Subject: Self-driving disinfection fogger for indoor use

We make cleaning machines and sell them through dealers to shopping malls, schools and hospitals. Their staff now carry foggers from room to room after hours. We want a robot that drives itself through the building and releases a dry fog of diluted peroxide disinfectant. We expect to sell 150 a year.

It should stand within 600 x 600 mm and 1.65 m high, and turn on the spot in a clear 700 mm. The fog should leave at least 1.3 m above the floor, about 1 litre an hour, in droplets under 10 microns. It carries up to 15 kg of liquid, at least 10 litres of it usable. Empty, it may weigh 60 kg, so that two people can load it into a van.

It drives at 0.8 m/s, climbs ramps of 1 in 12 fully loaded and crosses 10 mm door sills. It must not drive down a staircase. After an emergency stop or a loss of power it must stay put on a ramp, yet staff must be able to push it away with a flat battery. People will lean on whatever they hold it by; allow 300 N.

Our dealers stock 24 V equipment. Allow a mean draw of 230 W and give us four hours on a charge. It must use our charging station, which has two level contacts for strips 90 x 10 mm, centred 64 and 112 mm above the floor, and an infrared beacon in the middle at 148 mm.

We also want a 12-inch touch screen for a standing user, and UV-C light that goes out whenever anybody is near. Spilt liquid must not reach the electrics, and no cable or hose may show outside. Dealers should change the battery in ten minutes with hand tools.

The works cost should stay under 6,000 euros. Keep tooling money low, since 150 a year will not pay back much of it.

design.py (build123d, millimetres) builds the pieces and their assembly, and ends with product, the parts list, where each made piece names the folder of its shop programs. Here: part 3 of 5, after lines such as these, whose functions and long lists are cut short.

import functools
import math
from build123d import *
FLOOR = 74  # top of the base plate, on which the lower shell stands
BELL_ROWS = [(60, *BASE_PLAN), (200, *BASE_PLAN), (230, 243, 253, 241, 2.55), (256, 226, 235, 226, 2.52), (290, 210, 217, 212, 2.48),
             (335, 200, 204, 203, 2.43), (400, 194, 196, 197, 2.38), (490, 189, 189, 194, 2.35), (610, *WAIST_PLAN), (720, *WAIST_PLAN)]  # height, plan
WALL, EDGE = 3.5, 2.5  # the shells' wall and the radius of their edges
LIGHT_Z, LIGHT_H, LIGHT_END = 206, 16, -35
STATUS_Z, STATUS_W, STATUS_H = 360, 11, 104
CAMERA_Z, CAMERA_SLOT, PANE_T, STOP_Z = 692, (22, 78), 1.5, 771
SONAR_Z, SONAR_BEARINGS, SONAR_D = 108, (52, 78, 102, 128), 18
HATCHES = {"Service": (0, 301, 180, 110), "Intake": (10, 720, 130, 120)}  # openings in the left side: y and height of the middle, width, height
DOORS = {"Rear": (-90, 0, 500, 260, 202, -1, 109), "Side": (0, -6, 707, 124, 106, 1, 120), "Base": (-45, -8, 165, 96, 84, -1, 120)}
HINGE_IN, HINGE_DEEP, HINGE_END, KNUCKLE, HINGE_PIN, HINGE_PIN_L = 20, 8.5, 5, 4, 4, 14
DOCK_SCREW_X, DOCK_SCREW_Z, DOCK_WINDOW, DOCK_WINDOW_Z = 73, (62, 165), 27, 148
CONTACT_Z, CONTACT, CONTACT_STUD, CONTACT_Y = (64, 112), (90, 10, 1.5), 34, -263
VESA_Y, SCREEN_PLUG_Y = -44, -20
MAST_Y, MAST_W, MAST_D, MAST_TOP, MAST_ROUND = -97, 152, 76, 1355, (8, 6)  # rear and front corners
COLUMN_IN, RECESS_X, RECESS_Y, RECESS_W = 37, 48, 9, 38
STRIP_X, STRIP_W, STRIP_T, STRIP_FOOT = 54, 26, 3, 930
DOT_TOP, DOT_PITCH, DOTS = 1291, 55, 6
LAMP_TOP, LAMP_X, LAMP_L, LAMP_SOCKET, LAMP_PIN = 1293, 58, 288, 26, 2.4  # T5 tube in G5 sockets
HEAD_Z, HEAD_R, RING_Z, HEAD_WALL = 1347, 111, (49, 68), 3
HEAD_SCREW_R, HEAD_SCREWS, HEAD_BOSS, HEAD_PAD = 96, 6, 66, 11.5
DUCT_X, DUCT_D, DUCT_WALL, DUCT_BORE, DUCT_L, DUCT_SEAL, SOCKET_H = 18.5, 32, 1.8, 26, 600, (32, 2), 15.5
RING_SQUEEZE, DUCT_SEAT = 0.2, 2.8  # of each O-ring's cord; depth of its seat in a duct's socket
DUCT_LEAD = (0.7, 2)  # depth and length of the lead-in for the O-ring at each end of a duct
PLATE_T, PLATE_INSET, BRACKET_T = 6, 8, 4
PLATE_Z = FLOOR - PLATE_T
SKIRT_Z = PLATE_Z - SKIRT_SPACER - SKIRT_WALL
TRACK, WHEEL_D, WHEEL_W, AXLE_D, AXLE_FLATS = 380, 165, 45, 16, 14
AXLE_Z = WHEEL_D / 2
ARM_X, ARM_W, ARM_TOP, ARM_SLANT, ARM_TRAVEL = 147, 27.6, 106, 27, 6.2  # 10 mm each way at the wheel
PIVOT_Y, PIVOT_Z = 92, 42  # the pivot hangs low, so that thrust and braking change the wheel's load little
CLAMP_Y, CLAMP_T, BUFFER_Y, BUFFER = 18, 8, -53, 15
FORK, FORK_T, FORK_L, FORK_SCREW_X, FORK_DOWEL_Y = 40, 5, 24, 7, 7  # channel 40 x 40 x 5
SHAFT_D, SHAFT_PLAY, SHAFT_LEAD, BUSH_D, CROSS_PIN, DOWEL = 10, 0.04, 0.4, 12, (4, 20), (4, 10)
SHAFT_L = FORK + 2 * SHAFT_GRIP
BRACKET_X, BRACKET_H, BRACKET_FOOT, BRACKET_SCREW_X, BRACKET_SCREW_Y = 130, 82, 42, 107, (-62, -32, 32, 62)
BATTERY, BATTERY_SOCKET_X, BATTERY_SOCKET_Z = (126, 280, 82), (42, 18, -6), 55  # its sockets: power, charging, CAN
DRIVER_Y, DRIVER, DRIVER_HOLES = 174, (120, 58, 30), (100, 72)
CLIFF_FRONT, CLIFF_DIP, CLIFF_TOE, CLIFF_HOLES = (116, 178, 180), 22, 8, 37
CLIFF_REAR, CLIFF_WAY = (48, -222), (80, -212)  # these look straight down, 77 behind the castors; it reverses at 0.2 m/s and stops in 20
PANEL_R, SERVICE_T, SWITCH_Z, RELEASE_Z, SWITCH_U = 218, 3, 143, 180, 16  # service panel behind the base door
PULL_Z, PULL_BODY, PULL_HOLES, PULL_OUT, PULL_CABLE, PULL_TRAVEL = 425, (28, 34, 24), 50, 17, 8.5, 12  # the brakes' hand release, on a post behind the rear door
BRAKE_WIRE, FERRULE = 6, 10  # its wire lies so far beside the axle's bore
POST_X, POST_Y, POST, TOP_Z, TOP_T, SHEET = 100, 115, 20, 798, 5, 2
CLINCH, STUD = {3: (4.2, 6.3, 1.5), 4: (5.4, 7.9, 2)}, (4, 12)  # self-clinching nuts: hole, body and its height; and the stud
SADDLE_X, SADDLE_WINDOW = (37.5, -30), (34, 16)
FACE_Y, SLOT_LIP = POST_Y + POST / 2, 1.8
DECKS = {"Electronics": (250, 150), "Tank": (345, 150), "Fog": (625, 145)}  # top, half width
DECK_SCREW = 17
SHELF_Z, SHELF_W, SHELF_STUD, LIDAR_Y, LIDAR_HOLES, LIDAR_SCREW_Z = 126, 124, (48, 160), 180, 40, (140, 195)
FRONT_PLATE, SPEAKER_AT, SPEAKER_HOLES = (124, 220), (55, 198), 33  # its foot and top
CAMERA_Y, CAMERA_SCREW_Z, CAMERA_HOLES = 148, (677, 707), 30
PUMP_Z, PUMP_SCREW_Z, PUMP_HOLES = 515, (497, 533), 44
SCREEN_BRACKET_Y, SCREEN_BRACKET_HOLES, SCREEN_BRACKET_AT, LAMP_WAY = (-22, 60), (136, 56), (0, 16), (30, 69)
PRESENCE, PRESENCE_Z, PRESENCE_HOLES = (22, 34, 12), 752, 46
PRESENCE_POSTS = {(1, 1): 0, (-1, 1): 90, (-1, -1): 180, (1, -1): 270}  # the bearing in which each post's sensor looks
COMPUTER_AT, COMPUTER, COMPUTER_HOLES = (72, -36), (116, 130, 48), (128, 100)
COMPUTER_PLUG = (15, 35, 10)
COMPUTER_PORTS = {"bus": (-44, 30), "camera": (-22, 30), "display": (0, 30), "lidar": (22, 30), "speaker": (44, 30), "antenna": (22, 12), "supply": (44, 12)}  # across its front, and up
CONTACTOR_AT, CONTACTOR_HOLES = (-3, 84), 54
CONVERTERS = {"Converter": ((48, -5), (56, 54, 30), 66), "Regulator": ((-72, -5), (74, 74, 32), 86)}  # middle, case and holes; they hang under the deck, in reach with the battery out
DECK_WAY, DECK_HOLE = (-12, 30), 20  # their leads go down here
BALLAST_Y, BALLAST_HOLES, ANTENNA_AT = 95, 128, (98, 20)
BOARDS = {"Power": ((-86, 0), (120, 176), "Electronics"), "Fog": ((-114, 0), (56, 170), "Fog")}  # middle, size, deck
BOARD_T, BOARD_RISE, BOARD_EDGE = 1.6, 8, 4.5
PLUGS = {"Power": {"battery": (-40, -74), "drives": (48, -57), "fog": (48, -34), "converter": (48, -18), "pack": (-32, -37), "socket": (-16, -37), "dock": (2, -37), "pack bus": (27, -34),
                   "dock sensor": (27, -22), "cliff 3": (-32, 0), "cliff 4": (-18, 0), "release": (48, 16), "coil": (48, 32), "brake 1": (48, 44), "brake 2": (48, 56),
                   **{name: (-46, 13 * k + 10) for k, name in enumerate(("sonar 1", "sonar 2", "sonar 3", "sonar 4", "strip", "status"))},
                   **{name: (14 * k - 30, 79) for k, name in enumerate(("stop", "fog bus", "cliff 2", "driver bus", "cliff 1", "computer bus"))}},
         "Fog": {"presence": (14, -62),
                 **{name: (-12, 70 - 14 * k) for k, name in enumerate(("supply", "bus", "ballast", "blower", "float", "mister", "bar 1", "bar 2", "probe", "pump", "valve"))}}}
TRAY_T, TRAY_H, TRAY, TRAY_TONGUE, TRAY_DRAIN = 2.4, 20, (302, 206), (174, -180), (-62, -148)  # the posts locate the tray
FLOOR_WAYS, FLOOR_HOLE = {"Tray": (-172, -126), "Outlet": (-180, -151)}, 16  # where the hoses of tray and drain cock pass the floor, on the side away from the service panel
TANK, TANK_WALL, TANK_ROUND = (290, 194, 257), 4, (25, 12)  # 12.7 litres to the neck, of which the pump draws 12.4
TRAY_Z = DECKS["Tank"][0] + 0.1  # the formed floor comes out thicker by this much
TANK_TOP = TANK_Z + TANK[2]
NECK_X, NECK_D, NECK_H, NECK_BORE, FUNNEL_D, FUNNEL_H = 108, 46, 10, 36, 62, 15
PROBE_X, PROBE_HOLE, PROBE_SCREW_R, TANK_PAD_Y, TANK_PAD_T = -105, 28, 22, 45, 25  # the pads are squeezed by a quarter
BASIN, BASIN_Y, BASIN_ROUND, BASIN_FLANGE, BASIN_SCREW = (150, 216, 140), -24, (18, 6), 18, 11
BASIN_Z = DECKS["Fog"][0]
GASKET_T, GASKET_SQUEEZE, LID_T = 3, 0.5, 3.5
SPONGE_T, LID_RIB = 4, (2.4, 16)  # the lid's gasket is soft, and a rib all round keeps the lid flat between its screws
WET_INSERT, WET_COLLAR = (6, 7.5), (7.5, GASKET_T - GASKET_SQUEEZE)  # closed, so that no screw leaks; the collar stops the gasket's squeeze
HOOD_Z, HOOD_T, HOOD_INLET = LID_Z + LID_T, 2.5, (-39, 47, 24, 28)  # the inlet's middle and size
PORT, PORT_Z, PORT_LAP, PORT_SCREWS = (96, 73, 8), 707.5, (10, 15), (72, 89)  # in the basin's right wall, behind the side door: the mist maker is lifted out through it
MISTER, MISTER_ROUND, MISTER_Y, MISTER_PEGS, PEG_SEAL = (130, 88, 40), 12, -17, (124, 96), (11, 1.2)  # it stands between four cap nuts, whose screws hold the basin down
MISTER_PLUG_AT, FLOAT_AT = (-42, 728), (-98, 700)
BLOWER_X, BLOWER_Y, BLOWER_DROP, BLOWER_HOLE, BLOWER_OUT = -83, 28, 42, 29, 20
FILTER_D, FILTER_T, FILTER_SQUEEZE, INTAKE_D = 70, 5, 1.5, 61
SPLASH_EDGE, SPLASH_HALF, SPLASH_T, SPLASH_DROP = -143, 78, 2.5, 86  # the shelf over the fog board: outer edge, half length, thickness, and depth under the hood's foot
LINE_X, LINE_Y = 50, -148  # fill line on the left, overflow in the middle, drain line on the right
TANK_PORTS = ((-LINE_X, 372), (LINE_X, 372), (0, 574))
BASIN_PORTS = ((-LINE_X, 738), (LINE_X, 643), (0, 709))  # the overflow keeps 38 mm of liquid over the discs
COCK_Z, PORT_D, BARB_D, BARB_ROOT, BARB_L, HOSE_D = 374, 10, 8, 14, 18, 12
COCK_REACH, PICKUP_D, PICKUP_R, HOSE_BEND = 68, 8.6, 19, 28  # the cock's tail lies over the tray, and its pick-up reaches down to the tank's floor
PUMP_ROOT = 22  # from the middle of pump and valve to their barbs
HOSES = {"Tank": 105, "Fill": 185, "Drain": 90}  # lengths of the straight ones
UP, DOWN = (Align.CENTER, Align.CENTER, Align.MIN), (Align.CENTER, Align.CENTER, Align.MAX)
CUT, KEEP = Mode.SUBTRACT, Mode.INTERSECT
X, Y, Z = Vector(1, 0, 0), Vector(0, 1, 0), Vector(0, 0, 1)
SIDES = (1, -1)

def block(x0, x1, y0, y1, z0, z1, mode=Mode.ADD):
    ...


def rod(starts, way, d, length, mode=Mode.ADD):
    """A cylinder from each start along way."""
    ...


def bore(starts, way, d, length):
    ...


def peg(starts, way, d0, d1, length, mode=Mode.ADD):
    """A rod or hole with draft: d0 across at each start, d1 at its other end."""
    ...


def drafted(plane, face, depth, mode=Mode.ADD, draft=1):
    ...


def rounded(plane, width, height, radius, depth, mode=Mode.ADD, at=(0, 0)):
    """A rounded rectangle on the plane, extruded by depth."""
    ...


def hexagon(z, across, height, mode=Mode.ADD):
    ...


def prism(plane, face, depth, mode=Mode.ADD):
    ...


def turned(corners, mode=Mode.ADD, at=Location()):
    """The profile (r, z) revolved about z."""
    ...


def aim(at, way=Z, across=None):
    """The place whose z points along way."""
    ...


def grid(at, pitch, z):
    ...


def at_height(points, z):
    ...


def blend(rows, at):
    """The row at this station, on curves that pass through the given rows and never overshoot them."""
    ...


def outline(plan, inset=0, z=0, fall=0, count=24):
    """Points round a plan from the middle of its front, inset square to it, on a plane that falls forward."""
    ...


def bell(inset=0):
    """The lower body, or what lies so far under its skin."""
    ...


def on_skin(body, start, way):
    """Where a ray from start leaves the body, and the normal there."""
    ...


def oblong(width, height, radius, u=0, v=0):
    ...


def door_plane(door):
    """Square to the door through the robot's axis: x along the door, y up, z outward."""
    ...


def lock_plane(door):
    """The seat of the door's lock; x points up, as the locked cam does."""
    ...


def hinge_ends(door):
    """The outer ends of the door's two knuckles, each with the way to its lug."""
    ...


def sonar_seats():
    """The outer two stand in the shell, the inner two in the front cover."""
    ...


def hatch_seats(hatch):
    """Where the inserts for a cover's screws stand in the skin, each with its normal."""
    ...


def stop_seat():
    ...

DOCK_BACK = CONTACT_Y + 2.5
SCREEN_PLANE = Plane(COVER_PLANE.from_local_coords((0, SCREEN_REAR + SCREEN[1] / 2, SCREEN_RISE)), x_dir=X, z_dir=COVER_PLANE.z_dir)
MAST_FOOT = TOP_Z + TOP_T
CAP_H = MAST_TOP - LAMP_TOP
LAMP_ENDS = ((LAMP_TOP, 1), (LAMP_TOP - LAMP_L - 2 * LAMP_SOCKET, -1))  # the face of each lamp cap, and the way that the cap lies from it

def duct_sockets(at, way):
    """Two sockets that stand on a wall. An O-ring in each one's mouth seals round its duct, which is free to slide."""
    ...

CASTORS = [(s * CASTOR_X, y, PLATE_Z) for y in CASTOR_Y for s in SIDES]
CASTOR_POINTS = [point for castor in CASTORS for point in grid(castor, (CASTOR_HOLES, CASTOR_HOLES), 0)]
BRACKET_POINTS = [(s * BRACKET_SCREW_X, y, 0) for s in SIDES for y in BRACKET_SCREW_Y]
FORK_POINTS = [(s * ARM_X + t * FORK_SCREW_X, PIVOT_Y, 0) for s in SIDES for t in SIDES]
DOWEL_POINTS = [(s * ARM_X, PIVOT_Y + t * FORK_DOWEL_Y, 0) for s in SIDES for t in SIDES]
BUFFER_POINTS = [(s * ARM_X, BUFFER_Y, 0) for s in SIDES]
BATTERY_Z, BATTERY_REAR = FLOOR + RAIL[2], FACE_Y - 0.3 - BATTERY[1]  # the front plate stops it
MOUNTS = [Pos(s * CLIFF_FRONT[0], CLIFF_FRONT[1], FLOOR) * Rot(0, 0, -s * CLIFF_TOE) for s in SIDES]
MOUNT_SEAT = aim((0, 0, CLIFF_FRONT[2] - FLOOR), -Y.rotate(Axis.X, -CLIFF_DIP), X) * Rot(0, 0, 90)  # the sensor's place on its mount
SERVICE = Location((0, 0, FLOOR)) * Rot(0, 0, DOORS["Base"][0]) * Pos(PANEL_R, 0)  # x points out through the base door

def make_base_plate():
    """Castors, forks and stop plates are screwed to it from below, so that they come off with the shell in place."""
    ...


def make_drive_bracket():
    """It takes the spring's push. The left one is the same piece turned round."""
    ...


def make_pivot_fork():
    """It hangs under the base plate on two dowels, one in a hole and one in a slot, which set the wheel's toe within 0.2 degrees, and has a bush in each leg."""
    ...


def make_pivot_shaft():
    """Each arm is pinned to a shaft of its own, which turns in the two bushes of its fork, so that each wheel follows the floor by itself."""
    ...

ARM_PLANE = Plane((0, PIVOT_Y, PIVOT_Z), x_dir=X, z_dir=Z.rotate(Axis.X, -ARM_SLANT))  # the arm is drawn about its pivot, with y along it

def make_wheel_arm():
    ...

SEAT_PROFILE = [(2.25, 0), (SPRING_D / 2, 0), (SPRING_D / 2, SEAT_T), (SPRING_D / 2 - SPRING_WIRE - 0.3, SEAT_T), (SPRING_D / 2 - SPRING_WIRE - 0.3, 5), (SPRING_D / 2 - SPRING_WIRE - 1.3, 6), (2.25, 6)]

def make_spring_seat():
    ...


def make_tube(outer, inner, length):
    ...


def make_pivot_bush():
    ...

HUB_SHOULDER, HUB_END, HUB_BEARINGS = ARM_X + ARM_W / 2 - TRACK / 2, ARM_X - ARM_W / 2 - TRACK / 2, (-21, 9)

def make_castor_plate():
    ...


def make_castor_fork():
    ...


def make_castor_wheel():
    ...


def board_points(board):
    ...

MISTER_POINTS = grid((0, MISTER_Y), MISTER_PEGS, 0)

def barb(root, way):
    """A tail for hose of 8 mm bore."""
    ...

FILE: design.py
def make_cock_body():
    """Its pick-up bends down inside the tank, and its hose falls to the floor, so that it siphons the tank empty; its tail points to the left."""
    ring = Face(Wire.make_circle(PICKUP_D / 2), [Wire.make_circle(2.75)])
    with BuildPart() as body:
        turned([(0, -2), (PORT_D / 2 - 0.1, -2), (PORT_D / 2 - 0.1, 0), (10, 0), (10, 3), (7, 3), (7, COCK_REACH + 7), (0, COCK_REACH + 7)])
        rod([(-11, 0, 30)], X, 20, 22)
        rod([(0, 0, COCK_REACH)], Y, 13, BARB_ROOT)
        barb((0, BARB_ROOT, COCK_REACH), Y)
        bore([(0, 0, 0)], Z, 5.5, COCK_REACH + 3)
        bore([(0, 0, COCK_REACH)], Y, 5.5, BARB_ROOT + BARB_L)
        bore([(-8, 0, 30)], X, 14.1, 20)
        bend = Axis((-PICKUP_R, 0, 0), Y)
        add(Solid.revolve(ring, 90, bend))
        add(Solid.revolve(Face(Wire.make_circle(2.75)), 90, bend), mode=CUT)
    return body.part


def make_cock_plug():
    """Drawn shut."""
    with BuildPart() as plug:
        rod([(-7.9, 0, 30)], X, 14, 22)
        block(13, 21, -16, 16, 27.5, 32.5)
        bore([(0, -8, 30)], Y, 5.5, 16)
    return plug.part


def make_hose(length):
    return make_tube(HOSE_D, BARB_D, length)


COCK_TAIL = Vector(-BARB_ROOT - 1, -TANK[1] / 2 - COCK_REACH, COCK_Z)
HOSE_WAYS = {"Tray": [(*TRAY_DRAIN, TRAY_Z - 4), (*TRAY_DRAIN, 295), (*FLOOR_WAYS["Tray"], 200), (*FLOOR_WAYS["Tray"], SKIRT_Z - 1)],
             "Outlet": [COCK_TAIL, (-112, COCK_TAIL.Y, COCK_Z), (-112, COCK_TAIL.Y, 290), (*FLOOR_WAYS["Outlet"], 190), (*FLOOR_WAYS["Outlet"], SKIRT_Z - 1)]}  # it is emptied over a floor drain


def hose_way(name):
    return FilletPolyline(HOSE_WAYS[name], radius=HOSE_BEND)


def make_laid_hose(name):
    way = hose_way(name)
    ring = Plane(way @ 0, z_dir=way % 0) * Face(Wire.make_circle(HOSE_D / 2), [Wire.make_circle(BARB_D / 2)])
    with BuildPart() as hose:
        sweep(ring, way)
    return hose.part


def make_hose_clip():
    with BuildPart() as clip:
        rod([(0, 0, -3)], Z, HOSE_D + 1, 6)
        block(HOSE_D / 2, HOSE_D / 2 + 3.5, -2.5, 2.5, -3, 3)  # the pinched ear
        Hole(HOSE_D / 2 - 0.2)
    return clip.part


def in_line_unit(size):
    """The head that pump and valve share: a barb up and down, and a foot on the panel."""
    foot = -FACE_Y - SHEET - LINE_Y
    block(-size, size, -size, foot, -PUMP_ROOT, PUMP_ROOT)
    block(-size, 38, foot - 3, foot, -PUMP_HOLES / 2 - 6, PUMP_HOLES / 2 + 6)
    for t in SIDES:
        barb((0, 0, t * PUMP_ROOT), Z * t)
    bore([(30, foot, t * PUMP_HOLES / 2) for t in SIDES], -Y, 4.5, 3)
    bore([(0, 0, -PUMP_ROOT - BARB_L)], Z, 5.5, 2 * (PUMP_ROOT + BARB_L))


def make_pump():
    with BuildPart() as pump:
        in_line_unit(17)
        rod([(17, 0, 0)], X, 28, 42)
    return pump.part


def make_return_valve():
    with BuildPart() as valve:
        in_line_unit(13)
        block(13, 42, -12, 12, -13, 13)
    return valve.part


@functools.cache
def basin_body(inset=0):
    with BuildPart() as body:
        rounded(Plane.XY.offset(inset), BASIN[0] - 2 * inset, BASIN[1] - 2 * inset, BASIN_ROUND[0] - inset, BASIN[2] - 2 * inset, at=(0, BASIN_Y))
        fillet(body.edges().group_by(Axis.Z)[0] + body.edges().group_by(Axis.Z)[-1], BASIN_ROUND[1] - inset)
    return body.part


def basin_opening(inset=0):
    return oblong(BASIN[0] - 2 * (BASIN_FLANGE + inset), BASIN[1] - 2 * (BASIN_FLANGE + inset), 6 - inset, v=BASIN_Y)


BASIN_REAR = BASIN_Y - BASIN[1] / 2
LID_POINTS = grid((0, BASIN_Y), (BASIN[0] - 2 * BASIN_SCREW, 64), 0) + grid((0, BASIN_Y), (108, BASIN[1] - 2 * BASIN_SCREW), 0)
PORT_PLANE = Plane((BASIN[0] / 2, MISTER_Y, PORT_Z - BASIN_Z), x_dir=Y, z_dir=X)  # on the basin's right wall
PORT_HOLES = grid((0, 0), PORT_SCREWS, 0)
BASIN_HOLES = [*(((x, BASIN_REAR, z - BASIN_Z), Y, PORT_D) for x, z in BASIN_PORTS), ((-BASIN[0] / 2, FLOAT_AT[0], FLOAT_AT[1] - BASIN_Z), X, 12.2),
               *((point, Z, 6.6) for point in MISTER_POINTS), *((point, -Z, WET_INSERT[0]) for point in at_height(LID_POINTS, BASIN[2])),
               *((PORT_PLANE.from_local_coords(point), -X, WET_INSERT[0]) for point in PORT_HOLES)]


def make_basin():
    with BuildPart() as basin:
        add(basin_body() - basin_body(TANK_WALL))
        prism(Plane.XY.offset(BASIN[2]), basin_opening(), -TANK_WALL - 1, CUT)
        prism(PORT_PLANE, oblong(*PORT), -TANK_WALL - 1, CUT)
        for start, way, d in BASIN_HOLES:
            bore([start], way, d, TANK_WALL + 0.5)
    return basin.part


def make_basin_gasket():
    """Closed-cell silicone sponge, squeezed by three eighths."""
    with BuildPart() as gasket:
        rounded(Plane.XY, BASIN[0] - 8, BASIN[1] - 8, BASIN_ROUND[0] - 4, SPONGE_T, at=(0, BASIN_Y))
        prism(Plane.XY, basin_opening(), SPONGE_T, CUT)
        bore(LID_POINTS, Z, WET_COLLAR[0] + 0.3, SPONGE_T)
    return gasket.part


def port_outline():
    return oblong(PORT[0] + 2 * PORT_LAP[0], PORT[1] + 2 * PORT_LAP[1], PORT[2])


def make_port_gasket():
    """Closed-cell silicone sponge, squeezed by three eighths."""
    with BuildPart() as gasket:
        prism(Plane.XY, port_outline() - oblong(*PORT), SPONGE_T)
        bore(PORT_HOLES, Z, WET_COLLAR[0] + 0.3, SPONGE_T)
    return gasket.part


def make_port_cover():
    """The basin has drained when the robot is off, so it can be opened with the tank full."""
    with BuildPart() as cover:
        prism(Plane.XY, port_outline(), SHEET)
        bore(PORT_HOLES, Z, 4.5, SHEET)
        bore([(MISTER_PLUG_AT[0] - MISTER_Y, MISTER_PLUG_AT[1] - PORT_Z, 0)], Z, 16.2, SHEET)
    return cover.part


def make_basin_lid():
    """Air comes in at the front, behind one baffle; the fog leaves behind the other, by the two sockets."""
    (x, y, width, length), (rib, depth), below = HOOD_INLET, LID_RIB, Plane.XY.offset(-LID_RIB[1])
    with BuildPart() as lid:
        drafted(below, basin_opening(1), depth, draft=-0.6)
        drafted(below, basin_opening(0.7 + rib), depth, CUT, 0.6)
        drafted(Plane.XY, oblong(*BASIN[:2], BASIN_ROUND[0], v=BASIN_Y), LID_T)
        for v in (y - length / 2 - 3, MAST_Y + 24):
            drafted(Plane((0, v, 0), x_dir=X, z_dir=-Z), oblong(BASIN[0] - 2 * BASIN_FLANGE - 3, rib, 0.8), 25, draft=0.6)
        drafted(Plane.XY, oblong(width, length, 3, x, y), LID_T, CUT, -1)
        duct_sockets(Vector(0, MAST_Y, LID_T), Z)
        peg(LID_POINTS, Z, 4.4, 4.6, LID_T, CUT)
    return lid.part


BLOWER_POINTS = [(BLOWER_X, BLOWER_Y - s * BLOWER_HOLE, s * BLOWER_HOLE - BLOWER_DROP) for s in SIDES]
HOOD_POINTS = LID_POINTS[1:6:4]


def make_blower_hood():
    """The blower hangs from it, at the basin's left wall, and blows through it into the lid. Its shelf keeps drips off the fog board."""
    rear, front, left, right = BLOWER_Y + BLOWER_OUT - 16, BLOWER_Y + BLOWER_OUT + 16, BLOWER_X - 27, HOOD_INLET[0] + HOOD_INLET[2] / 2
    with BuildPart() as hood:
        for x, y, _ in HOOD_POINTS:
            block(BLOWER_X, x + 7, y + math.copysign(8, y - rear), rear, 0, HOOD_T)
        block(BLOWER_X, BLOWER_X + 6, BLOWER_Y - 38, BLOWER_Y + 38, -SPLASH_DROP, HOOD_T)
        block(SPLASH_EDGE, BLOWER_X + 6, -SPLASH_HALF, SPLASH_HALF, -SPLASH_DROP, SPLASH_T - SPLASH_DROP)
        for s in SIDES:  # lips, so that the drips leave past the board's long sides
            block(SPLASH_EDGE, BLOWER_X + 6, s * (SPLASH_HALF - 2), s * SPLASH_HALF, -SPLASH_DROP, SPLASH_T + 3 - SPLASH_DROP)
        rod([(BLOWER_X - 15, BLOWER_Y, -SPLASH_DROP)], Z, 9, SPLASH_T + 2.5)  # the blower's lead passes this collar
        bore([(BLOWER_X - 15, BLOWER_Y, -SPLASH_DROP)], Z, 5, SPLASH_T + 3)
        block(left - HOOD_T, right + HOOD_T, rear - HOOD_T, front + HOOD_T, 0, 22)
        block(left, right, rear, front, HOOD_T, 22 - HOOD_T, CUT)
        for x in (left, right - 24):
            block(x, x + 24, rear, front, 0, HOOD_T, CUT)
        bore(HOOD_POINTS, Z, 4.5, HOOD_T)
        bore(BLOWER_POINTS, X, 5, 6)
    return hood.part


def make_blower_case():
    """75 x 30 radial blower, drawn about its wheel's axis on its back face."""
    with BuildPart() as case:
        rod([(0, 0, 0)], Y, 73, 30)
        block(BLOWER_OUT - 17.5, BLOWER_OUT + 17.5, 0, 30, 0, BLOWER_DROP)
        ears = [(-s * BLOWER_HOLE, 0, s * BLOWER_HOLE) for s in SIDES]
        rod(ears, Y, 11, 4)
        bore(ears, Y, 4.4, 4)
        bore([(0, 3, 0)], Y, 70, 25)
        bore([(0, 28, 0)], Y, 50, 2)
        block(BLOWER_OUT - 16, BLOWER_OUT + 16, 3, 27, 5, BLOWER_DROP, CUT)
        rod([(0, 0, 0)], Y, 24, 14)  # the motor
    return case.part


def make_blower_wheel():
    with BuildPart() as wheel:
        turned([(12.1, 3.1), (29, 3.1), (29, 4.5), (14, 4.5), (14, 16), (0, 16), (0, 14.1), (12.1, 14.1)])
        with Locations((0, 0, 4.5)), PolarLocations(25, 18):
            Box(8, 1, 22, align=UP, rotation=(0, 0, -20))
    return wheel.part


def make_air_filter():
    with BuildPart() as pad:
        Cylinder(FILTER_D / 2, FILTER_T, align=UP)
    return pad.part


def make_mist_maker():
    length, width, height = MISTER
    with BuildPart() as unit:
        rounded(Plane.XY, length, width, MISTER_ROUND, height - 3)
        for s in SIDES:
            for k in (-1, 0, 1):  # each disc lies under a retaining ring
                turned([(10, 0), (16, 0), (16, 3), (10, 3)], at=Pos(k * 40, s * 23, height - 3))
        rod([(-20, 0, height - 3)], Z, 7, 28)  # level probe
        rod([(20, 0, height - 3)], Z, 11, 12)  # lead
        prism(Plane.YZ.offset(length / 2 - 6), oblong(32, 28, 7, v=height + 7) - oblong(24, 20, 3, v=height + 7), 4)  # lifting eye
    return unit.part


def make_mister_plug():
    """The panel plug on the mist maker's lead, sealed against the cover's inner face at z = 0, with the harness's socket on it."""
    with BuildPart() as plug:
        turned([(0, -18), (6, -18), (8, -4), (11, -4), (11, 0), (8, 0), (8, 9), (7, 9), (7, 28), (4.5, 34), (0, 34)])
    return plug.part


def make_float_switch():
    with BuildPart() as switch:
        turned([(0, 10), (6, 10), (6, -TANK_WALL), (10, -TANK_WALL), (10, -TANK_WALL - 4), (4, -TANK_WALL - 4), (4, -22), (8, -22), (8, -48, 3), (0, -48)])
    return switch.part


def make_grommet(hole, wall, lining=3):
    r = hole / 2
    with BuildPart() as grommet:
        turned([(r - lining, -1.5, 0.7), (r + 1.5, -1.5, 0.7), (r + 1.5, 0), (r, 0), (r, wall), (r + 0.6, wall), (r - 0.6, wall + 1.5), (r - lining, wall + 1.5, 0.7)])
    return grommet.part


def make_cable_saddle():
    """It stands on z = 0, and the leads pass its window along y."""
    width, height = SADDLE_WINDOW
    with BuildPart() as saddle:
        rounded(Plane.XY, width + 6, 16, 2, 1.5)
        prism(Plane.XZ.offset(-2), oblong(width + 4, height + 3, 1, v=(height + 3) / 2) - oblong(width, height, 2, v=height / 2 + 1.5), 4)
    return saddle.part


def make_fog_duct():
    r, (depth, lead) = DUCT_D / 2, DUCT_LEAD
    with BuildPart() as duct:
        turned([(r - DUCT_WALL, 0), (r - depth, 0), (r, lead), (r, DUCT_L - lead), (r - depth, DUCT_L), (r - DUCT_WALL, DUCT_L)])
    return duct.part


def make_o_ring(inner, cord):
    with BuildPart() as ring:
        Torus((inner + cord) / 2, cord / 2)
    return ring.part


# ======== Electrics

def circuit_board(board):
    (x, y), size, _ = BOARDS[board]
    with BuildPart() as card:
        rounded(Plane.XY, *size, 2, BOARD_T)
        bore([(u - x, v - y, 0) for u, v, _ in board_points(board)], Z, 3.2, BOARD_T)
    return card.part


def make_power_board():
    return circuit_board("Power")


def make_fog_board():
    return circuit_board("Fog")


def footed_case(size, foot, holes, fins=0):
    """A bought unit's case on a mounting plate, with fins along y."""
    width, length, height = size
    rounded(Plane.XY, *foot, 3, SHEET)
    rounded(Plane.XY, width, length, 3, height)
    bore(holes, Z, 4.5, SHEET)
    if fins:
        with Locations((0, 0, height)), GridLocations((width - 6) / fins, 1, fins, 1):
            Box((width - 6) / fins - 2.5, length, 7, align=DOWN, mode=CUT)


def make_computer():
    with BuildPart() as computer:
        footed_case(COMPUTER, (COMPUTER_HOLES[0] + 12, COMPUTER[1]), grid((0, 0), COMPUTER_HOLES, 0), 12)
        with Locations(*[(x, (COMPUTER[1] + COMPUTER_PLUG[1]) / 2, z) for x, z in COMPUTER_PORTS.values()]):  # plugs
            Box(*COMPUTER_PLUG)
    return computer.part


def make_motor_driver():
    with BuildPart() as driver:
        footed_case(DRIVER, (DRIVER[0], DRIVER_HOLES[1] + 10), grid((0, 0), DRIVER_HOLES, 0), 12)
        block(-DRIVER[0] / 2 - 6, DRIVER[0] / 2 + 6, -22, 22, 9, 23)  # plugs
    return driver.part


def make_converter(name):
    _, case, pitch = CONVERTERS[name]
    with BuildPart() as converter:
        footed_case(case, (case[0], pitch + 10), [(0, t * pitch / 2, 0) for t in SIDES], case[0] // 8)
    return converter.part


def make_contactor():
    with BuildPart() as contactor:
        footed_case((42, 42, 36), (42, CONTACTOR_HOLES + 10), [(0, t * CONTACTOR_HOLES / 2, 0) for t in SIDES])
        rod(grid((0, 0), (22, 22), 36), Z, 12, 8)  # shrouded terminals of both poles
    return contactor.part


def make_ballast():
    with BuildPart() as ballast:
        footed_case((BALLAST_HOLES - 14, 34, 22), (BALLAST_HOLES + 10, 34), [(s * BALLAST_HOLES / 2, 0, 0) for s in SIDES])
    return ballast.part


def make_antenna():
    with BuildPart() as antenna:
        turned([(0, -7), (3, -7), (3, 0), (6, 0), (6, 6), (4.5, 8), (4, 46, 3), (0, 46)])
    return antenna.part


def make_lidar():
    with BuildPart() as lidar:
        turned([(0, 0), (34, 0), (34, 24), (30, 25), (30, 40), (32, 40), (32, 43, 2), (0, 43)])
        bore(grid((0, 0), (LIDAR_HOLES, LIDAR_HOLES), 0), Z, 3, 7)
    return lidar.part


def make_depth_camera():
    with BuildPart() as camera:
        rounded(Plane.XY, 25, 90, 11, 25)
        bore([(0, y, 25) for y in (-28, -8, 12, 28)], -Z, 9, 1)
        bore([(0, t * CAMERA_HOLES / 2, 0) for t in SIDES], Z, 3, 5)
    return camera.part


def make_speaker():
    with BuildPart() as speaker:
        rounded(Plane.XY, 40, 40, 3, 2)
        turned([(0, 0), (18, 0), (12, -8), (15, -8), (15, -18), (0, -18)])
        turned([(0, 2), (16, 2), (6, -4), (0, -3)], CUT)
        bore(grid((0, 0), (SPEAKER_HOLES, SPEAKER_HOLES), 0), Z, 3.2, 2)
    return speaker.part


def make_sonar():
    """It snaps into the wall: the barb springs out behind it."""
    r = SONAR_D / 2
    with BuildPart() as sonar:
        turned([(0, 1.2), (7, 1.2), (7, 2), (r + 1.5, 2), (r + 2, 0.15), (r - 0.05, 0.15), (r - 0.05, -WALL - 0.6), (r + 0.4, -WALL - 0.6), (r - 1, -WALL - 5), (r - 1, -16), (0, -16)])
    return sonar.part


def make_cliff_sensor():
    with BuildPart() as sensor:
        rounded(Plane.XY, 8, CLIFF_HOLES + 7.5, 3.9, -1.5)
        block(-6.5, 6.5, -14.5, 14.5, -13, 0)
        rod([(0, t * 9, -13) for t in SIDES], -Z, 8, 2)
        bore([(0, t * CLIFF_HOLES / 2, 0) for t in SIDES], -Z, 3.2, 2)
    return sensor.part


def make_presence_sensor():
    """It looks along z, through the shell."""
    width, length, height = PRESENCE
    with BuildPart() as sensor:
        rounded(Plane.XY, PRESENCE_HOLES + 12, POST - 4, 4, SHEET)
        rounded(Plane.XY, length, width, 3, height)
        chamfer(sensor.edges().group_by(Axis.Z)[-1], 1.5)
        bore([(t * PRESENCE_HOLES / 2, 0, 0) for t in SIDES], Z, 5.5, SHEET)
    return sensor.part


def make_release_switch():
    with BuildPart() as switch:
        turned([(0, 4), (6, 4), (6, 1.5), (9, 1.5), (9, 0), (8, 0), (8, -12), (7, -12), (7, -30), (0, -30)])
    return switch.part


def make_main_switch():
    with BuildPart() as switch:
        turned([(0, 9), (9, 9), (9, 4), (14, 3), (14, 0), (11, 0), (11, -12), (10, -12), (10, -38), (0, -38)])
    return switch.part


def make_charge_socket():
    with BuildPart() as socket:
        turned([(0, 1), (6.6, 1), (6.6, 9.5), (8, 9.5), (8, 2.5), (9.5, 2.5), (9.5, 0), (8, 0), (8, -9.5), (0, -9.5)])
        rod([(s * 3.8, 0, -14) for s in SIDES], Z, 2, 22)
    return socket.part


# ======== Standard fasteners

def shank(d, length):
    return [(d / 2, 0), (d / 2, 0.12 * d - length), (0.38 * d, -length), (0, -length)]


@functools.cache
def make_button_screw(d, length):
    """ISO 7380."""
    r, k = {3: 2.85, 4: 3.8, 5: 4.75, 6: 5.25}[d], 0.55 * d
    with BuildPart() as screw:
        turned([(0, k), (0.42 * r, k), (0.9 * r, 0.4 * k), (r, 0.15 * k), (r, 0), *shank(d, length)])
        hexagon(k, {3: 2, 4: 2.5, 5: 3, 6: 4}[d], -0.6 * k, CUT)
    return screw.part


def make_cap_screw(d, length):
    """ISO 4762."""
    r = {2.5: 2.25, 5: 4.25, 6: 5}[d]
    with BuildPart() as screw:
        turned([(0, d), (0.9 * r, d), (r, 0.9 * d), (r, 0), *shank(d, length)])
        hexagon(d, {2.5: 2, 5: 4, 6: 5}[d], -0.55 * d, CUT)
    return screw.part


def make_sunk_screw(d, length):
    """ISO 10642."""
    with BuildPart() as screw:
        turned([(0, 0), (1.12 * d, 0), (d / 2, -0.62 * d), *shank(d, length)[1:]])
        hexagon(0, 2, -1.1, CUT)
    return screw.part


def make_tapping_screw(d, length):
    with BuildPart() as screw:
        turned([(0, 0.83 * d), (0.62 * d, 0.83 * d), (0.95 * d, 0.48 * d), (0.95 * d, 0), (d / 2, 0), (d / 2, 0.8 * d - length), (0.1 * d, -length), (0, -length)])
        for s, t in ((0.45, 0.1), (0.1, 0.45)):
            block(-s * d, s * d, -t * d, t * d, 0.35 * d, d, CUT)
    return screw.part


def make_thumb_screw():
    """DIN 464, M4 x 8."""
    with BuildPart() as screw:
        turned([(0, 9.5), (8, 9.5, 0.5), (8, 6, 0.5), (4, 6), (4, 0), *shank(4, 8)])
    return screw.part


def make_lock_nut(d, across, height, total):
    """ISO 10511."""
    with BuildPart() as nut:
        hexagon(0, across, height)
        rod([(0, 0, height)], Z, across - 1, total - height)
        Hole(d / 2)
    return nut.part


@functools.cache
def make_insert(d, length):
    with BuildPart() as insert:
        Cylinder((d + 1) / 2, length, align=DOWN)
        Hole(d / 2)
    return insert.part


def make_wet_insert():
    (body, length), (collar, rise) = WET_INSERT, WET_COLLAR
    with BuildPart() as insert:
        turned([(2, rise), (collar / 2, rise), (collar / 2, 0), (body / 2, 0), (body / 2, -length), (0, -length), (0, 2 - length), (2, 2 - length)])
    return insert.part


def make_cap_nut():
    """DIN 1587, M6."""
    with BuildPart() as nut:
        hexagon(0, 10, 4.8)
        turned([(0, 4.8), (4.75, 4.8), (4.75, 12, 4.7), (0, 12)])
        bore([(0, 0, 0)], Z, 6, 7.2)
    return nut.part


def make_spring_pin():
    """ISO 8752; its slot is left out."""
    d, length = CROSS_PIN
    with BuildPart() as pin:
        Cylinder(d / 2, length)
        chamfer(pin.edges().filter_by(GeomType.CIRCLE), 0.4)
        Hole(d / 2 - 0.8)
    return pin.part


def make_clinch_nut(d):
    shank_d, body, height = CLINCH[d]
    with BuildPart() as nut:
        turned([(d / 2, height), (body / 2, height), (body / 2, 0), (shank_d / 2, 0), (shank_d / 2, -0.9), (d / 2, -0.9)])
    return nut.part


def make_standoff(d, across, length, stud):
    with BuildPart() as standoff:
        hexagon(0, across, length)
        rod([(0, 0, 0)], -Z, d, stud)
        bore([(0, 0, length)], -Z, d, min(length - 2, 2 * d))
    return standoff.part


def make_pin(d, length):
    with BuildPart() as pin:
        Cylinder(d / 2, length, align=UP)
        chamfer(pin.edges().filter_by(GeomType.CIRCLE), 0.1 * d)
    return pin.part


# ======== Places

def placed(piece, places):
    return [place * piece for place in places]


def stood(piece, points, way=Z, across=None):
    """A copy at each point, its z along way."""
    return [aim(point, way, across) * piece for point in points]


def buttons(d, length, points, way=Z, z=None):
    """Button head screws whose heads point along way."""
    return stood(make_button_screw(d, length), points if z is None else at_height(points, z), way)


def moved(points, shift):
    return [Vector(point) + shift for point in points]


def deck_z(name):
    return DECKS[name][0]


def board_z(board):
    return deck_z(BOARDS[board][2]) + BOARD_RISE


HEAD, LOCKS = Pos(0, MAST_Y, HEAD_Z), [Location(lock_plane(door)) for door in DOORS]
HUBS = [aim((s * TRACK / 2, 0, AXLE_Z), X * s, Y) for s in SIDES]
PIVOTS = [Vector(s * ARM_X, PIVOT_Y, PIVOT_Z) for s in SIDES]
BUFFERS = [aim(point, way) for z, way in ((PLATE_Z, Z), (FLOOR + BRACKET_H, -Z)) for point in at_height(BUFFER_POINTS, z)]
SEATS = [aim((s * ARM_X, 0, z), way) for z, way in ((ARM_TOP, Z), (FLOOR + BRACKET_H, -Z)) for s in SIDES]
CLAMP_Z = AXLE_Z - AXLE_FLATS / 2 - CLAMP_T
SLOTS = [*((t, top - DECK_SCREW) for top, _ in DECKS.values() for t in SIDES), *((1, z) for z in (*LIDAR_SCREW_Z, *CAMERA_SCREW_Z)), *((-1, z) for z in PUMP_SCREW_Z)]  # face, height
PRESENCE_PLACES = [Pos(s * POST_X, t * POST_Y, PRESENCE_Z) * Rot(0, 0, bearing) * aim(X * POST / 2, X, Z) for (s, t), bearing in PRESENCE_POSTS.items()]
PULL = aim((POST_X, -FACE_Y, PULL_Z), -Y, Z)
SLOT_PLACES = [*(aim((s * POST_X, t * FACE_Y, z), Y * t, Z) for t, z in SLOTS for s in SIDES), *(place * Pos(t * PRESENCE_HOLES / 2, 0) for place in PRESENCE_PLACES for t in SIDES),
               *(PULL * Pos(t * PULL_HOLES / 2, 0) for t in SIDES)]
SWITCH, SOCKET = (SERVICE * aim((0, t * SWITCH_U, SWITCH_Z - FLOOR), X) for t in SIDES)
RELEASE = SERVICE * aim((0, SWITCH_U, RELEASE_Z - FLOOR), X)
CLIFFS = [*(mount * MOUNT_SEAT for mount in MOUNTS), *(aim((s * CLIFF_REAR[0], CLIFF_REAR[1], PLATE_Z), Z, Y) for s in SIDES)]
HATCH_SEATS = [seat for hatch in (*HATCHES, "Front") for seat in hatch_seats(hatch)]
DRIVER_Z, UNDER_DECK = SHELF_Z - SHEET, deck_z("Electronics") - SHEET
SPACER_POINTS = [point for board in BOARDS for point in at_height(board_points(board), board_z(board))]
FILLER, PROBE = Pos(NECK_X, 0, TANK_TOP + NECK_H), Pos(PROBE_X, 0, TANK_TOP)
MISTER_Z = BASIN_Z + TANK_WALL
PORT_SEAT = Pos(0, 0, BASIN_Z) * Location(PORT_PLANE)
MISTER_PLUG = aim((BASIN[0] / 2 + WET_COLLAR[1], *MISTER_PLUG_AT), X)
FLOAT = aim((-BASIN[0] / 2, *FLOAT_AT), -X)
BLOWER = aim((BLOWER_X, BLOWER_Y, HOOD_Z - BLOWER_DROP), Z, Y)  # its y points out to the left
DUCT_SEALS = (HOOD_Z + SOCKET_H - DUCT_SEAT + DUCT_SEAL[1] / 2, HEAD_Z + HEAD_PAD + DUCT_SEAT / 2)
SADDLE_POINTS = [(x, FACE_Y + SHEET, deck_z(name) - DECK_SCREW) for name in ("Tank", "Fog") for x in SADDLE_X]
HOSE_FEET = [*((x, LINE_Y, z + BARB_ROOT + 1) for x, z in TANK_PORTS), *((s * LINE_X, LINE_Y, PUMP_Z + PUMP_ROOT + 1) for s in (-1, 1))]
HOSE_LENGTHS = [HOSES[name] for name in ("Tank", "Tank", "Tank", "Fill", "Drain")]
CLIPS = [*(Pos(x, y, z + up) for (x, y, z), length in zip(HOSE_FEET, HOSE_LENGTHS) for up in (5, length - 5)), Pos(HOSE_WAYS["Tray"][0]) * Pos(0, 0, -5), aim(COCK_TAIL - X * 5, X, Z)]
LAMP_Y = MAST_Y + RECESS_Y
CAPS = [aim((s * RECESS_X, LAMP_Y, z), Z * way, X * s) for s in SIDES for z, way in LAMP_ENDS]
BAR_Y = MAST_Y - MAST_D / 2 + 9
HINGES = [(end - way * (KNUCKLE + 1), way) for door in DOORS for end, way in hinge_ends(door)]
STOP = aim(stop_seat(), Y, X)


# ======== Wiring
# Saddles hold the leads up the front; the ties that hold the rest to posts, decks and shell are left out

def plug(board, name):
    """Where a lead stands on a board."""
    return Vector(*BOARDS[board][0], board_z(board) + BOARD_T) + Vector(PLUGS[board][name])


def rising(board, name, z):
    """A lead's way from its plug up to a height."""
    return [plug(board, name), (*tuple(plug(board, name))[:2], z)]


def power(name, z):
    return rising("Power", name, z)


def fog(name, z):
    return rising("Fog", name, z)


def cable(d, colour, *corners, start="frame", bend=3.6):
    """A lead that runs straight from corner to corner, and rounds each at so many diameters."""
    points = [Vector(corner) for corner in corners]
    ways = [(b - a).normalized() for a, b in zip(points, points[1:])]
    through = [(start, points[0], ways[0])]
    for point, before, after in zip(points[1:], ways, ways[1:]):
        reach = bend * d * max(0.5, math.tan(math.radians(before.get_angle(after)) / 2))
        through += [("frame", point - before * reach, before), ("frame", point + after * reach, after)]
    return {"d": d, "finish": f"{colour} rubber", "through": [[body, xyz(point), xyz(way)] for body, point, way in [*through, ("frame", points[-1], ways[-1])]]}


def astern(name, z, x):
    """A lead's way from the power board over the deck's rear edge."""
    return [*power(name, z), (x, 25 - POST_Y, z), (x, -FACE_Y - 11, z)]


def round_shell(name, bearing, z):
    """A lead's way inside the lower shell, from a bearing round to the service hatch. It comes down with the shell, and is plugged in through the hatch."""
    ring = [point for point in outline(blend(BELL_ROWS, z), 12, z) if bearing + 10 < math.degrees(math.atan2(point.Y, point.X)) % 360 < 155]
    top = power(name, 282)[1]
    return [*sorted(ring, key=lambda point: -point.X), (-180, top[1] + 12, top[2]), top, plug("Power", name)]

def harness():
    at = lambda place, *point: (place * Pos(*point)).position
    computer = lambda name, out: [Vector(COMPUTER_AT[0] + COMPUTER_PORTS[name][0], COMPUTER_AT[1] + COMPUTER[1] / 2 + COMPUTER_PLUG[1] + y, deck_z("Electronics") + COMPUTER_PORTS[name][1]) for y in (0, out)]
    pack = lambda k, out: [(BATTERY_SOCKET_X[k], BATTERY_REAR - 10 - y, BATTERY_Z + BATTERY_SOCKET_Z) for y in (out, 0)]
    lane, back, side, port = FACE_Y + 13, -FACE_Y - 11, POST_Y - 3, DRIVER[0] / 2 + 6  # the lanes up the front, the rear and both sides; the driver's plugs
    (cx, cy), screen, plugs, hung = CONTACTOR_AT, Location(SCREEN_PLANE), DRIVER_Z - 16, UNDER_DECK - 18  # the heights of the driver's plugs and of the converters' leads
    pole = lambda s, t, z: [(cx + 11 * s, cy + 11 * t, level) for level in (deck_z("Electronics") + 44, z)]  # the drives' pole is the front one
    (ux, uy), (vx, vy), (wx, wy) = (CONVERTERS["Converter"][0], CONVERTERS["Regulator"][0], DECK_WAY)
    (u_side, u_front, _), (v_side, v_front, _) = (Vector(case) / 2 for _, case, _ in CONVERTERS.values())
    hank = lambda x: [(x, back, 225), (x - 14, -215, 195), (x - 14, -186, 160)]  # slack, so that the docking plate can be laid aside
    leads = [
        cable(5, "red", *moved(pack(0, 24)[::-1], X * 3.5), (100, -178, 104), at(SWITCH, 0, 0, -20) - Z * 39, at(SWITCH, 0, 0, -20) - Z * 10),
        cable(5, "red", *moved(power("battery", 319), -X * 3.6), (-6, -78, 319), (-6, back, 308), (-6, back, 212), (119, back, 212), (123, -92, 196), at(SWITCH, 0, 0, -61), at(SWITCH, 0, 0, -38)),
        cable(5, "black", *moved(power("battery", 310), X * 3.6), (3, -95, 310), (3, back, 310), (3, back, 245), (38, -200, 205), *moved(pack(0, 34), -X * 3.5)),
        cable(6, "black", *astern("socket", 301, -15), (-15, back, 203), (108, back, 203), (108, back, SWITCH_Z), at(SOCKET, 0, 0, -14)),
        cable(3, "yellow", *astern("release", 272, -23), (-23, back, 195), (116, back + 6, 195), at(RELEASE, 0, 0, -42), at(RELEASE, 0, 0, -30)),
        cable(6, "black", *astern("pack", 293, -31), (-31, back, 228), (18, -190, 215), *pack(1, 24)),
        cable(3, "green", *astern("pack bus", 278, -38), (-38, back, 215), (-6, -184, 200), *pack(2, 18)),
        cable(3, "grey", *astern("dock sensor", 283, -43), *hank(-43), (0, -215, DOCK_WINDOW_Z), (0, DOCK_BACK + 12, DOCK_WINDOW_Z)),
        cable(3, "red", *astern("dock", 287, -48), *hank(-48), (CONTACT_STUD, -225, CONTACT_Z[1]), (CONTACT_STUD, CONTACT_Y + 6.5, CONTACT_Z[1])),
        cable(3, "black", *moved(astern("dock", 282, -53), -Y * 2.5), *hank(-53), (-CONTACT_STUD, -215, 97), (-CONTACT_STUD, DOCK_BACK + 1.7, 97), (-CONTACT_STUD, DOCK_BACK + 1.7, CONTACT_Z[0] + 3)),
        cable(5, "red", *moved(power("drives", 323), Y * 3.6), (-30, 60, 323), *pole(-1, 1, 333)[::-1]),
        cable(3, "blue", *power("coil", 275), (-40, cy - 16, 275), (cx - 21, cy - 16, 275)),
        cable(5, "red", *pole(1, 1, 322), (78, lane + 4, 305), (78, lane + 4, 150), (94, 190, plugs), (port, 190, plugs)),
        cable(5, "black", *moved(power("drives", 334), -Y * 3.6), (60, 60, 330), (84, lane + 2, 300), (84, lane + 2, 150), (100, 182, plugs), (port, 182, plugs)),
        cable(7, "red", *power("fog", 313), *pole(-1, -1, 322)[::-1]),
        cable(7, "red", *pole(1, -1, 324), (wx + 2.5, wy + 1.5, 324), (wx + 2.5, wy + 1.5, hung - 12), (wx + 6, vy - 22, hung - 4), (vx + v_side, vy - 22, hung - 4), bend=3.2),
        cable(7, "red", *fog("supply", 664), (-119, side + 2, 664), (-119, side + 2, hung), (vx - 22, vy + v_front + 30, hung), (vx - 22, vy + v_front, hung), bend=3.1),
        cable(5, "red", *power("converter", 288), (wx - 3.5, wy - 2, 288), (wx - 3.5, wy - 2, hung), (wx + 10, uy - 8, hung + 2), (ux - u_side, uy - 8, hung + 2)),
        cable(4, "yellow", (ux + u_side, uy, hung), (122, uy, hung), (122, side, hung), (122, side, 262), *computer("supply", 16)[::-1]),
        cable(4, "green", *power("driver bus", 280), (-79, lane + 4, 280), (-79, lane + 4, 150), (-90, 186, plugs), (-port, 186, plugs)),
        cable(4, "green", *power("computer bus", 310), computer("bus", 20)[1] + Z * 30, *computer("bus", 20)[::-1]),
        cable(4, "green", *fog("bus", 675), (-127, side, 675), (-127, side, 315), *power("fog bus", 315)[::-1]),
        cable(4, "black", *computer("lidar", 16), (62, lane, 275), (62, lane, SHELF_Z + 10), (58, LIDAR_Y, SHELF_Z + 10), (34, LIDAR_Y, SHELF_Z + 10)),
        cable(3, "black", *computer("speaker", 14), (132, side + 2, 280), (132, side + 2, SPEAKER_AT[1]), (112, 88, SPEAKER_AT[1]), (SPEAKER_AT[0], 88, SPEAKER_AT[1]), (SPEAKER_AT[0], FACE_Y - 16, SPEAKER_AT[1])),
        cable(4, "black", *computer("camera", 30), (25, lane, 290), (25, lane, 590), (0, CAMERA_Y + 12, 620), (0, CAMERA_Y + 12, CAMERA_Z - 45)),
        cable(6, "black", *computer("display", 24), (38, lane, 290), (38, lane, 832), (0, 85, 832), at(screen, 0, SCREEN_PLUG_Y, -64), at(screen, 0, SCREEN_PLUG_Y, -1.5)),
        cable(3, "black", *computer("antenna", 14), (50, lane, 264), (50, lane, 780), (75, 95, 780), (*ANTENNA_AT, 780), (*ANTENNA_AT, MAST_FOOT - 7)),
        cable(3, "blue", *(on_skin(bell(inset), (0, 0, LIGHT_Z), Y)[0] for inset in (-0.1, 16)), *round_shell("strip", 90, LIGHT_Z)),
        cable(3, "blue", *(on_skin(bell(inset), (0, 0, STATUS_Z), Y)[0] for inset in (-0.1, 16)), *round_shell("status", 90, STATUS_Z - 30)),
        cable(4, "yellow", *power("stop", 295), (-30, lane, 295), (-30, lane, 735), (-40, 92, 788), (0, 92, 788), (0, 125, STOP_Z), at(STOP, 0, 0, -28)),  # its bight pulls out with the bezel
        cable(6, "black", *fog("mister", 666), (-88, 20, 668), (-88, 97, 680), (100, 96, 692), (138, 60, 745), at(MISTER_PLUG, 0, 0, 60), at(MISTER_PLUG, 0, 0, 34)),
        cable(6, "black", at(MISTER_PLUG, 0, 0, -18), at(MISTER_PLUG, 0, 0, -40), (37, BASIN_REAR + 16, MISTER_PLUG_AT[1]), (20, BASIN_REAR + 16, MISTER_Z + 7),
              *((20, MISTER_Y - 53, MISTER_Z + z) for z in (7, MISTER[2] + 32)), *((20, MISTER_Y, MISTER_Z + MISTER[2] + z) for z in (32, 9))),  # its bight lets the port cover out through the side door
        cable(3, "grey", *fog("float", 680), (-104, -20, 680), (-104, -80, 680), (-104, *FLOAT_AT), at(FLOAT, 0, 0, 10)),
        cable(3, "grey", *fog("probe", 660), (-153, -30, 660), (-153, 0, TANK_TOP + 10.5), (PROBE_X - 9, 0, TANK_TOP + 10.5)),
        cable(3, "black", *fog("pump", 668), (-83, -92, 668), (-83, -136, 668), (-83, -136, 560), (-10, -136, 560), (-10, LINE_Y, PUMP_Z + 14)),
        cable(3, "black", *fog("valve", 658), (-84, -98, 658), (-79, -132, 658), (-79, -132, 553), (80, -136, 553), (80, LINE_Y + 6, PUMP_Z + 13)),
        cable(3, "black", *fog("blower", 672), (BLOWER_X - 15, BLOWER_Y, 672), at(BLOWER, 0, 15, -36.5)),
        cable(4, "black", *fog("ballast", 668), (-137, 84, 668), (-137, 84, 815), (-100, BALLAST_Y, 815), (7 - BALLAST_HOLES / 2, BALLAST_Y, 815)),
    ]
    # One lead runs from presence sensor to presence sensor, with their contacts in series
    eyes = [[at(place, 0, t * y, 6) for t in SIDES for y in (PRESENCE[0] / 2, PRESENCE[0] / 2 + 12)] for place in PRESENCE_PLACES]
    leads += [cable(3, "white", *fog("presence", 650), (-150, -62, 650), (-150, -62, 715), *eyes[2][1::-1]), cable(3, "white", *eyes[2][2:], (-90, -143, 785), (60, -143, 785), *eyes[3][1::-1]),
              cable(3, "white", *eyes[3][2:], (120, -115, 785), (118, 75, 785), *eyes[0][1::-1]), cable(3, "white", *eyes[0][2:], (100, 136, 730), (-55, 131, 730), *eyes[1][1::-1])]
    for k, (s, arm) in enumerate(((1, "right arm"), (-1, "left arm"))):
        way = (s * CLIFF_WAY[0], CLIFF_WAY[1])
        leads += [
            cable(6, "orange", (s * (ARM_X - ARM_W / 2), 0, AXLE_Z), (s * 108, 0, AXLE_Z), (s * 108, 0, 132), (s * 78, 70, 125), (s * 78, 115, 100), (s * 98, 164, plugs), (s * port, 164, plugs), start=arm),
            cable(3, "blue", *power(f"brake {k + 1}", 270), (-38 + 8 * s, 122, 270), (s * 70, lane + 9 - 14 * (s < 0), 256), (s * 70, lane - 5, 215), (s * 70, lane - 5, plugs), (s * 64, DRIVER_Y - 22, plugs)),  # its cores join the motor's lead at the plug
            cable(5, "black", at(HUBS[k], BRAKE_WIRE, 0, HUB_END - FERRULE), (s * 80, BRAKE_WIRE, AXLE_Z), *([(80, -60, 150), (82, -FACE_Y - PULL_OUT - 6, 150)] if s > 0 else [(-78, -25, 182), (50, -95, 182), (62, -FACE_Y - PULL_OUT - 22, 174)]),
                  *(at(PULL, -PULL_BODY[1] / 2 - FERRULE - down, -s * PULL_CABLE, PULL_OUT) for down in (150, 0)), start=arm, bend=7),  # the hand release's Bowden cable
            cable(3, "grey", *power(f"cliff {k + 1}", 272), (plug("Power", f"cliff {k + 1}").X, lane - 7, 272), *[(93, lane - 7, 250)] * (s > 0), (s * 93, lane - 3, 215), at(CLIFFS[k], 0, s * 34, -8) + Z * 9, at(CLIFFS[k], 0, s * 14.5, -8) + Z * 4),
            cable(3, "grey", *astern(f"cliff {k + 3}", 274 + 3 * s, s * 10 - 72), (s * 10 - 72, back, 188), (way[0], back, 188 if s > 0 else 150), (*way, 110), (*way, 62), (s * (CLIFF_REAR[0] + 14.5), CLIFF_REAR[1], 62)),
            cable(2.5, "blue", *fog(f"bar {k + 1}", 672), (-150, -14 - 14 * k, 672), (-150, -14 - 14 * k, 786 - 8 * k), (-84, -90, 786 - 8 * k), (-75, BAR_Y - 2, 786 - 8 * k), (s * STRIP_X, BAR_Y - 2, 786 - 8 * k),
                  (s * STRIP_X, BAR_Y - 2, DOT_TOP - DOTS * DOT_PITCH + 25)),
        ]
        for face, end in LAMP_ENDS:  # each pair of pins, through its cap, down inside the column, and along under the top plate
            x, y, z, low = s * 39.5, LAMP_Y + 10 + 4 * end, face + end * CAP_H / 2, 788 + 3 * end
            hole = (LAMP_WAY[0] + 1.5 * s, LAMP_WAY[1] + 1.5 * end)
            leads.append(cable(2.5, "white", (s * LAMP_X, LAMP_Y, face + end * 6), (s * LAMP_X, LAMP_Y, z), (x, LAMP_Y, z), *[(x, y, z - 30)] * (end > 0), (x, y - 6 * (end < 0), low),
                               *[(-15, -61, low)] * (s < 0), (64 + 2 * s, -61, low), (64 + 2 * s, 50, low), (*hole, low), (*hole, 816 + 2 * end), (s * 8, BALLAST_Y - 17, 816 + 2 * end)))
    for k, ((point, normal), bearing) in enumerate(zip(sonar_seats(), SONAR_BEARINGS)):
        leads.append(cable(3, "grey", point - normal * 16, point - normal * 32, *round_shell(f"sonar {k + 1}", bearing, 124 + 3.2 * k)))
    return leads


# ======== The product's lists

def xyz(point):
    return [round(v, 3) + 0 for v in Vector(point)]


def names(name, *numbers):
    return [f"{name}-{k}" for k in numbers or [1]]


def first(name, count):
    return names(name, *range(1, count + 1))


def ones(*pieces):
    return [f"{piece}-1" for piece in pieces]


def made(material, finish, *pieces):
    return {piece: {"folder": piece.lower().replace(" ", "_"), "material": material, "finish": finish} for piece in pieces}


def bought(name, material, finish, grams, *threads):
    return {"bought": name, "material": material, "finish": finish, "grams": grams, **({"threads": [t for group in threads for t in group]} if threads else {})}


def thread(d, pitch, starts, run, male=False):
    return [{"male": male, "d": d, "pitch": pitch, "from": xyz(start), "to": xyz(Vector(start) + run)} for start in starts]


def outer(d, pitch, z0, z1):
    return thread(d, pitch, [(0, 0, z0)], Z * (z1 - z0), True)


def inner(d, pitch, z0, z1):
    return thread(d, pitch, [(0, 0, z0)], Z * (z1 - z0))


def put(copies, way=None, travel=30, **more):
    """One step of the assembly: the copies come in from way."""
    return {"put": [copies] if isinstance(copies, str) else copies, **({"from": xyz(way.normalized()), "travel": travel} if way else {}), **more}


def group(name, way, travel, *steps, **more):
    """What is built aside, and then put in as one."""
    return [{"group": name, "steps": list(steps)}, put(f"@{name}", way, travel, **more)]


def frame_screws(*slots):
    return [put(names("Frame screw", 2 * k + 1, 2 * k + 2), Y * SLOTS[k][0], 15) for k in slots]


def hinge(name, on, moves, at, axis, **more):
    return {"name": name, "type": "hinge", "on": on, "moves": moves, "at": xyz(at), "axis": xyz(axis), **more}


def joined(how, host, copies):
    return [[copy, host, how] for copy in copies]


def paired(how, copies, hosts):
    return [[copy, host, how] for copy, host in zip(copies, hosts)]


def arm_steps(k, s):
    """One side's fork, the arm that goes up into it, and the shaft, which goes in from outside and is pinned."""
    pair = (2 * k - 1, 2 * k)
    return [*group(f"fork {k}", -Z, 30, put(f"Pivot fork-{k}"), *(put(f"Pivot bush-{n}", path=[[-8 * t, 0, 0], [0, 0, -40]]) for n, t in zip(pair, SIDES))), put(names("Fork screw", *pair), -Z, 50),
            *group(f"arm {k}", -Z, 120, put(f"Wheel arm-{k}"), put(f"Spring seat-{k}", Z, 10), put(f"Seat screw-{k}", Z, 20)),
            put(f"Pivot shaft-{k}", X * s, SHAFT_L + 10), put(f"Arm pin-{k}", Y)]


def drive_steps(k):
    """One side's stop, wheel and spring, and the bracket that presses the spring down."""
    hub = [f"Hub stator-{k}", f"Hub brake-{k}", f"Hub rotor-{k}", f"Tyre-{k}", *names("Hub winding", 2 * k - 1, 2 * k), *names("Hub bearing", 2 * k - 1, 2 * k)]
    pair, four = (2 * k - 1, 2 * k), range(4 * k - 3, 4 * k + 1)
    return [*group(f"stop {k}", -Z, 40, put(f"Stop plate-{k}"), put(f"Buffer-{k}", Z, 15), put(f"Buffer nut-{k}", -Z, 12)), put(names("Stop screw", *pair), -Z),
            put(hub, -Z, 120), put(f"Axle clamp-{k}", -Z, 20), put(names("Clamp screw", *pair), -Z, 30), put(f"Wheel spring-{k}", Z),
            *group(f"bracket {k}", Z, 120, put(f"Drive bracket-{k}"), put(f"Spring seat-{k + 2}", -Z, 10), put(f"Seat screw-{k + 2}", -Z, 20), put(f"Buffer-{k + 2}", -Z, 15), put(f"Buffer nut-{k + 2}", Z, 12)),
            put(names("Bracket screw", *four), Z)]


def hatch_steps(name, *numbers):
    """A cover's inserts or screws, each square to the skin."""
    return [put(f"{name}-{k}", HATCH_SEATS[k - 1][1], 15) for k in numbers]


DOOR_FRAMES = {"Rear": ones("Upper hinge lug", "Lower hinge lug", "Rear strike"), "Side": ones("Side door frame"), "Base": ones("Base door frame")}


def door_steps(k, door):
    """Frame and door go into their shell; the pins are bonded in from inside."""
    out, up = door_plane(door).z_dir, hinge_ends(door)[0][1]
    inside = [xyz(-out * 100), [0, 0, -650]]
    return [put(DOOR_FRAMES[door], -out, 60), *group(f"{door} door", out - up * out.dot(up), 80, put(f"{door} door-1"), put([f"Lock barrel-{k}", f"Lock plug-{k}"], out, 40), put(f"Lock nut-{k}", -out)),
            *(put(f"Hinge pin-{n}", path=[xyz(-HINGES[n - 1][1] * 22), *inside]) for n in (2 * k - 1, 2 * k)), put(f"Lock cam-{k}", path=inside), put(f"Cam screw-{k}", path=inside)]


def lamp_steps(k, s):
    ends = [(2 * k - 1, Z), (2 * k, -Z)]
    return [put(names("Mast grommet", 2 * k - 1, 2 * k), X * s, 40), *group(f"lamp {k}", X * s, 40, put(f"UV tube-{k}"), *(put(f"{name}-{n}", way, 15) for name in ("Lamp socket", "Lamp cap") for n, way in ends)),
            put(names("Cap screw", *range(8 * k - 7, 8 * k + 1)), X * s, 40)]


if __name__ == "__main__":
    assembly = Compound(children=[
        Pos(0, 0, PLATE_Z) * make_base_plate(),  # Base plate-1
        *stood(make_castor_plate(), CASTORS),  # Castor plate
        *stood(make_castor_fork(), CASTORS),  # Castor fork
        *stood(make_castor_wheel(), CASTORS),  # Castor wheel
        *buttons(6, 8, CASTOR_POINTS, -Z, PLATE_Z - 2),  # Castor bolt
        *placed(make_drive_bracket(), [aim((s * BRACKET_X, 0, FLOOR), Z, X * s) for s in SIDES]),  # Drive bracket
        *buttons(5, 10, BRACKET_POINTS, z=FLOOR + BRACKET_T),  # Bracket screw
        *stood(make_pin(*DOWEL), at_height(DOWEL_POINTS, PLATE_Z - FORK_T + 0.5)),  # Fork dowel
        *stood(make_pivot_fork(), [(s * ARM_X, PIVOT_Y - FORK_L / 2, PLATE_Z) for s in SIDES], Y, X),  # Pivot fork
        *buttons(5, 12, FORK_POINTS, -Z, PLATE_Z - FORK_T),  # Fork screw
        *placed(make_wheel_arm(), [Pos(s * ARM_X, 0) * Location(ARM_PLANE) for s in SIDES]),  # Wheel arm
        *placed(make_pivot_bush(), [aim(point + X * t * (FORK / 2 - FORK_T), -X * t) for point in PIVOTS for t in SIDES]),  # Pivot bush
        *stood(make_pivot_shaft(), moved(PIVOTS, -X * SHAFT_L / 2), X, -Z),  # Pivot shaft
        *stood(make_spring_pin(), PIVOTS, Y),  # Arm pin
        *placed(make_spring_seat(), SEATS),  # Spring seat
        *placed(make_button_screw(4, 10), [seat * Pos(0, 0, SEAT_PROFILE[-1][1]) for seat in SEATS]),  # Seat screw
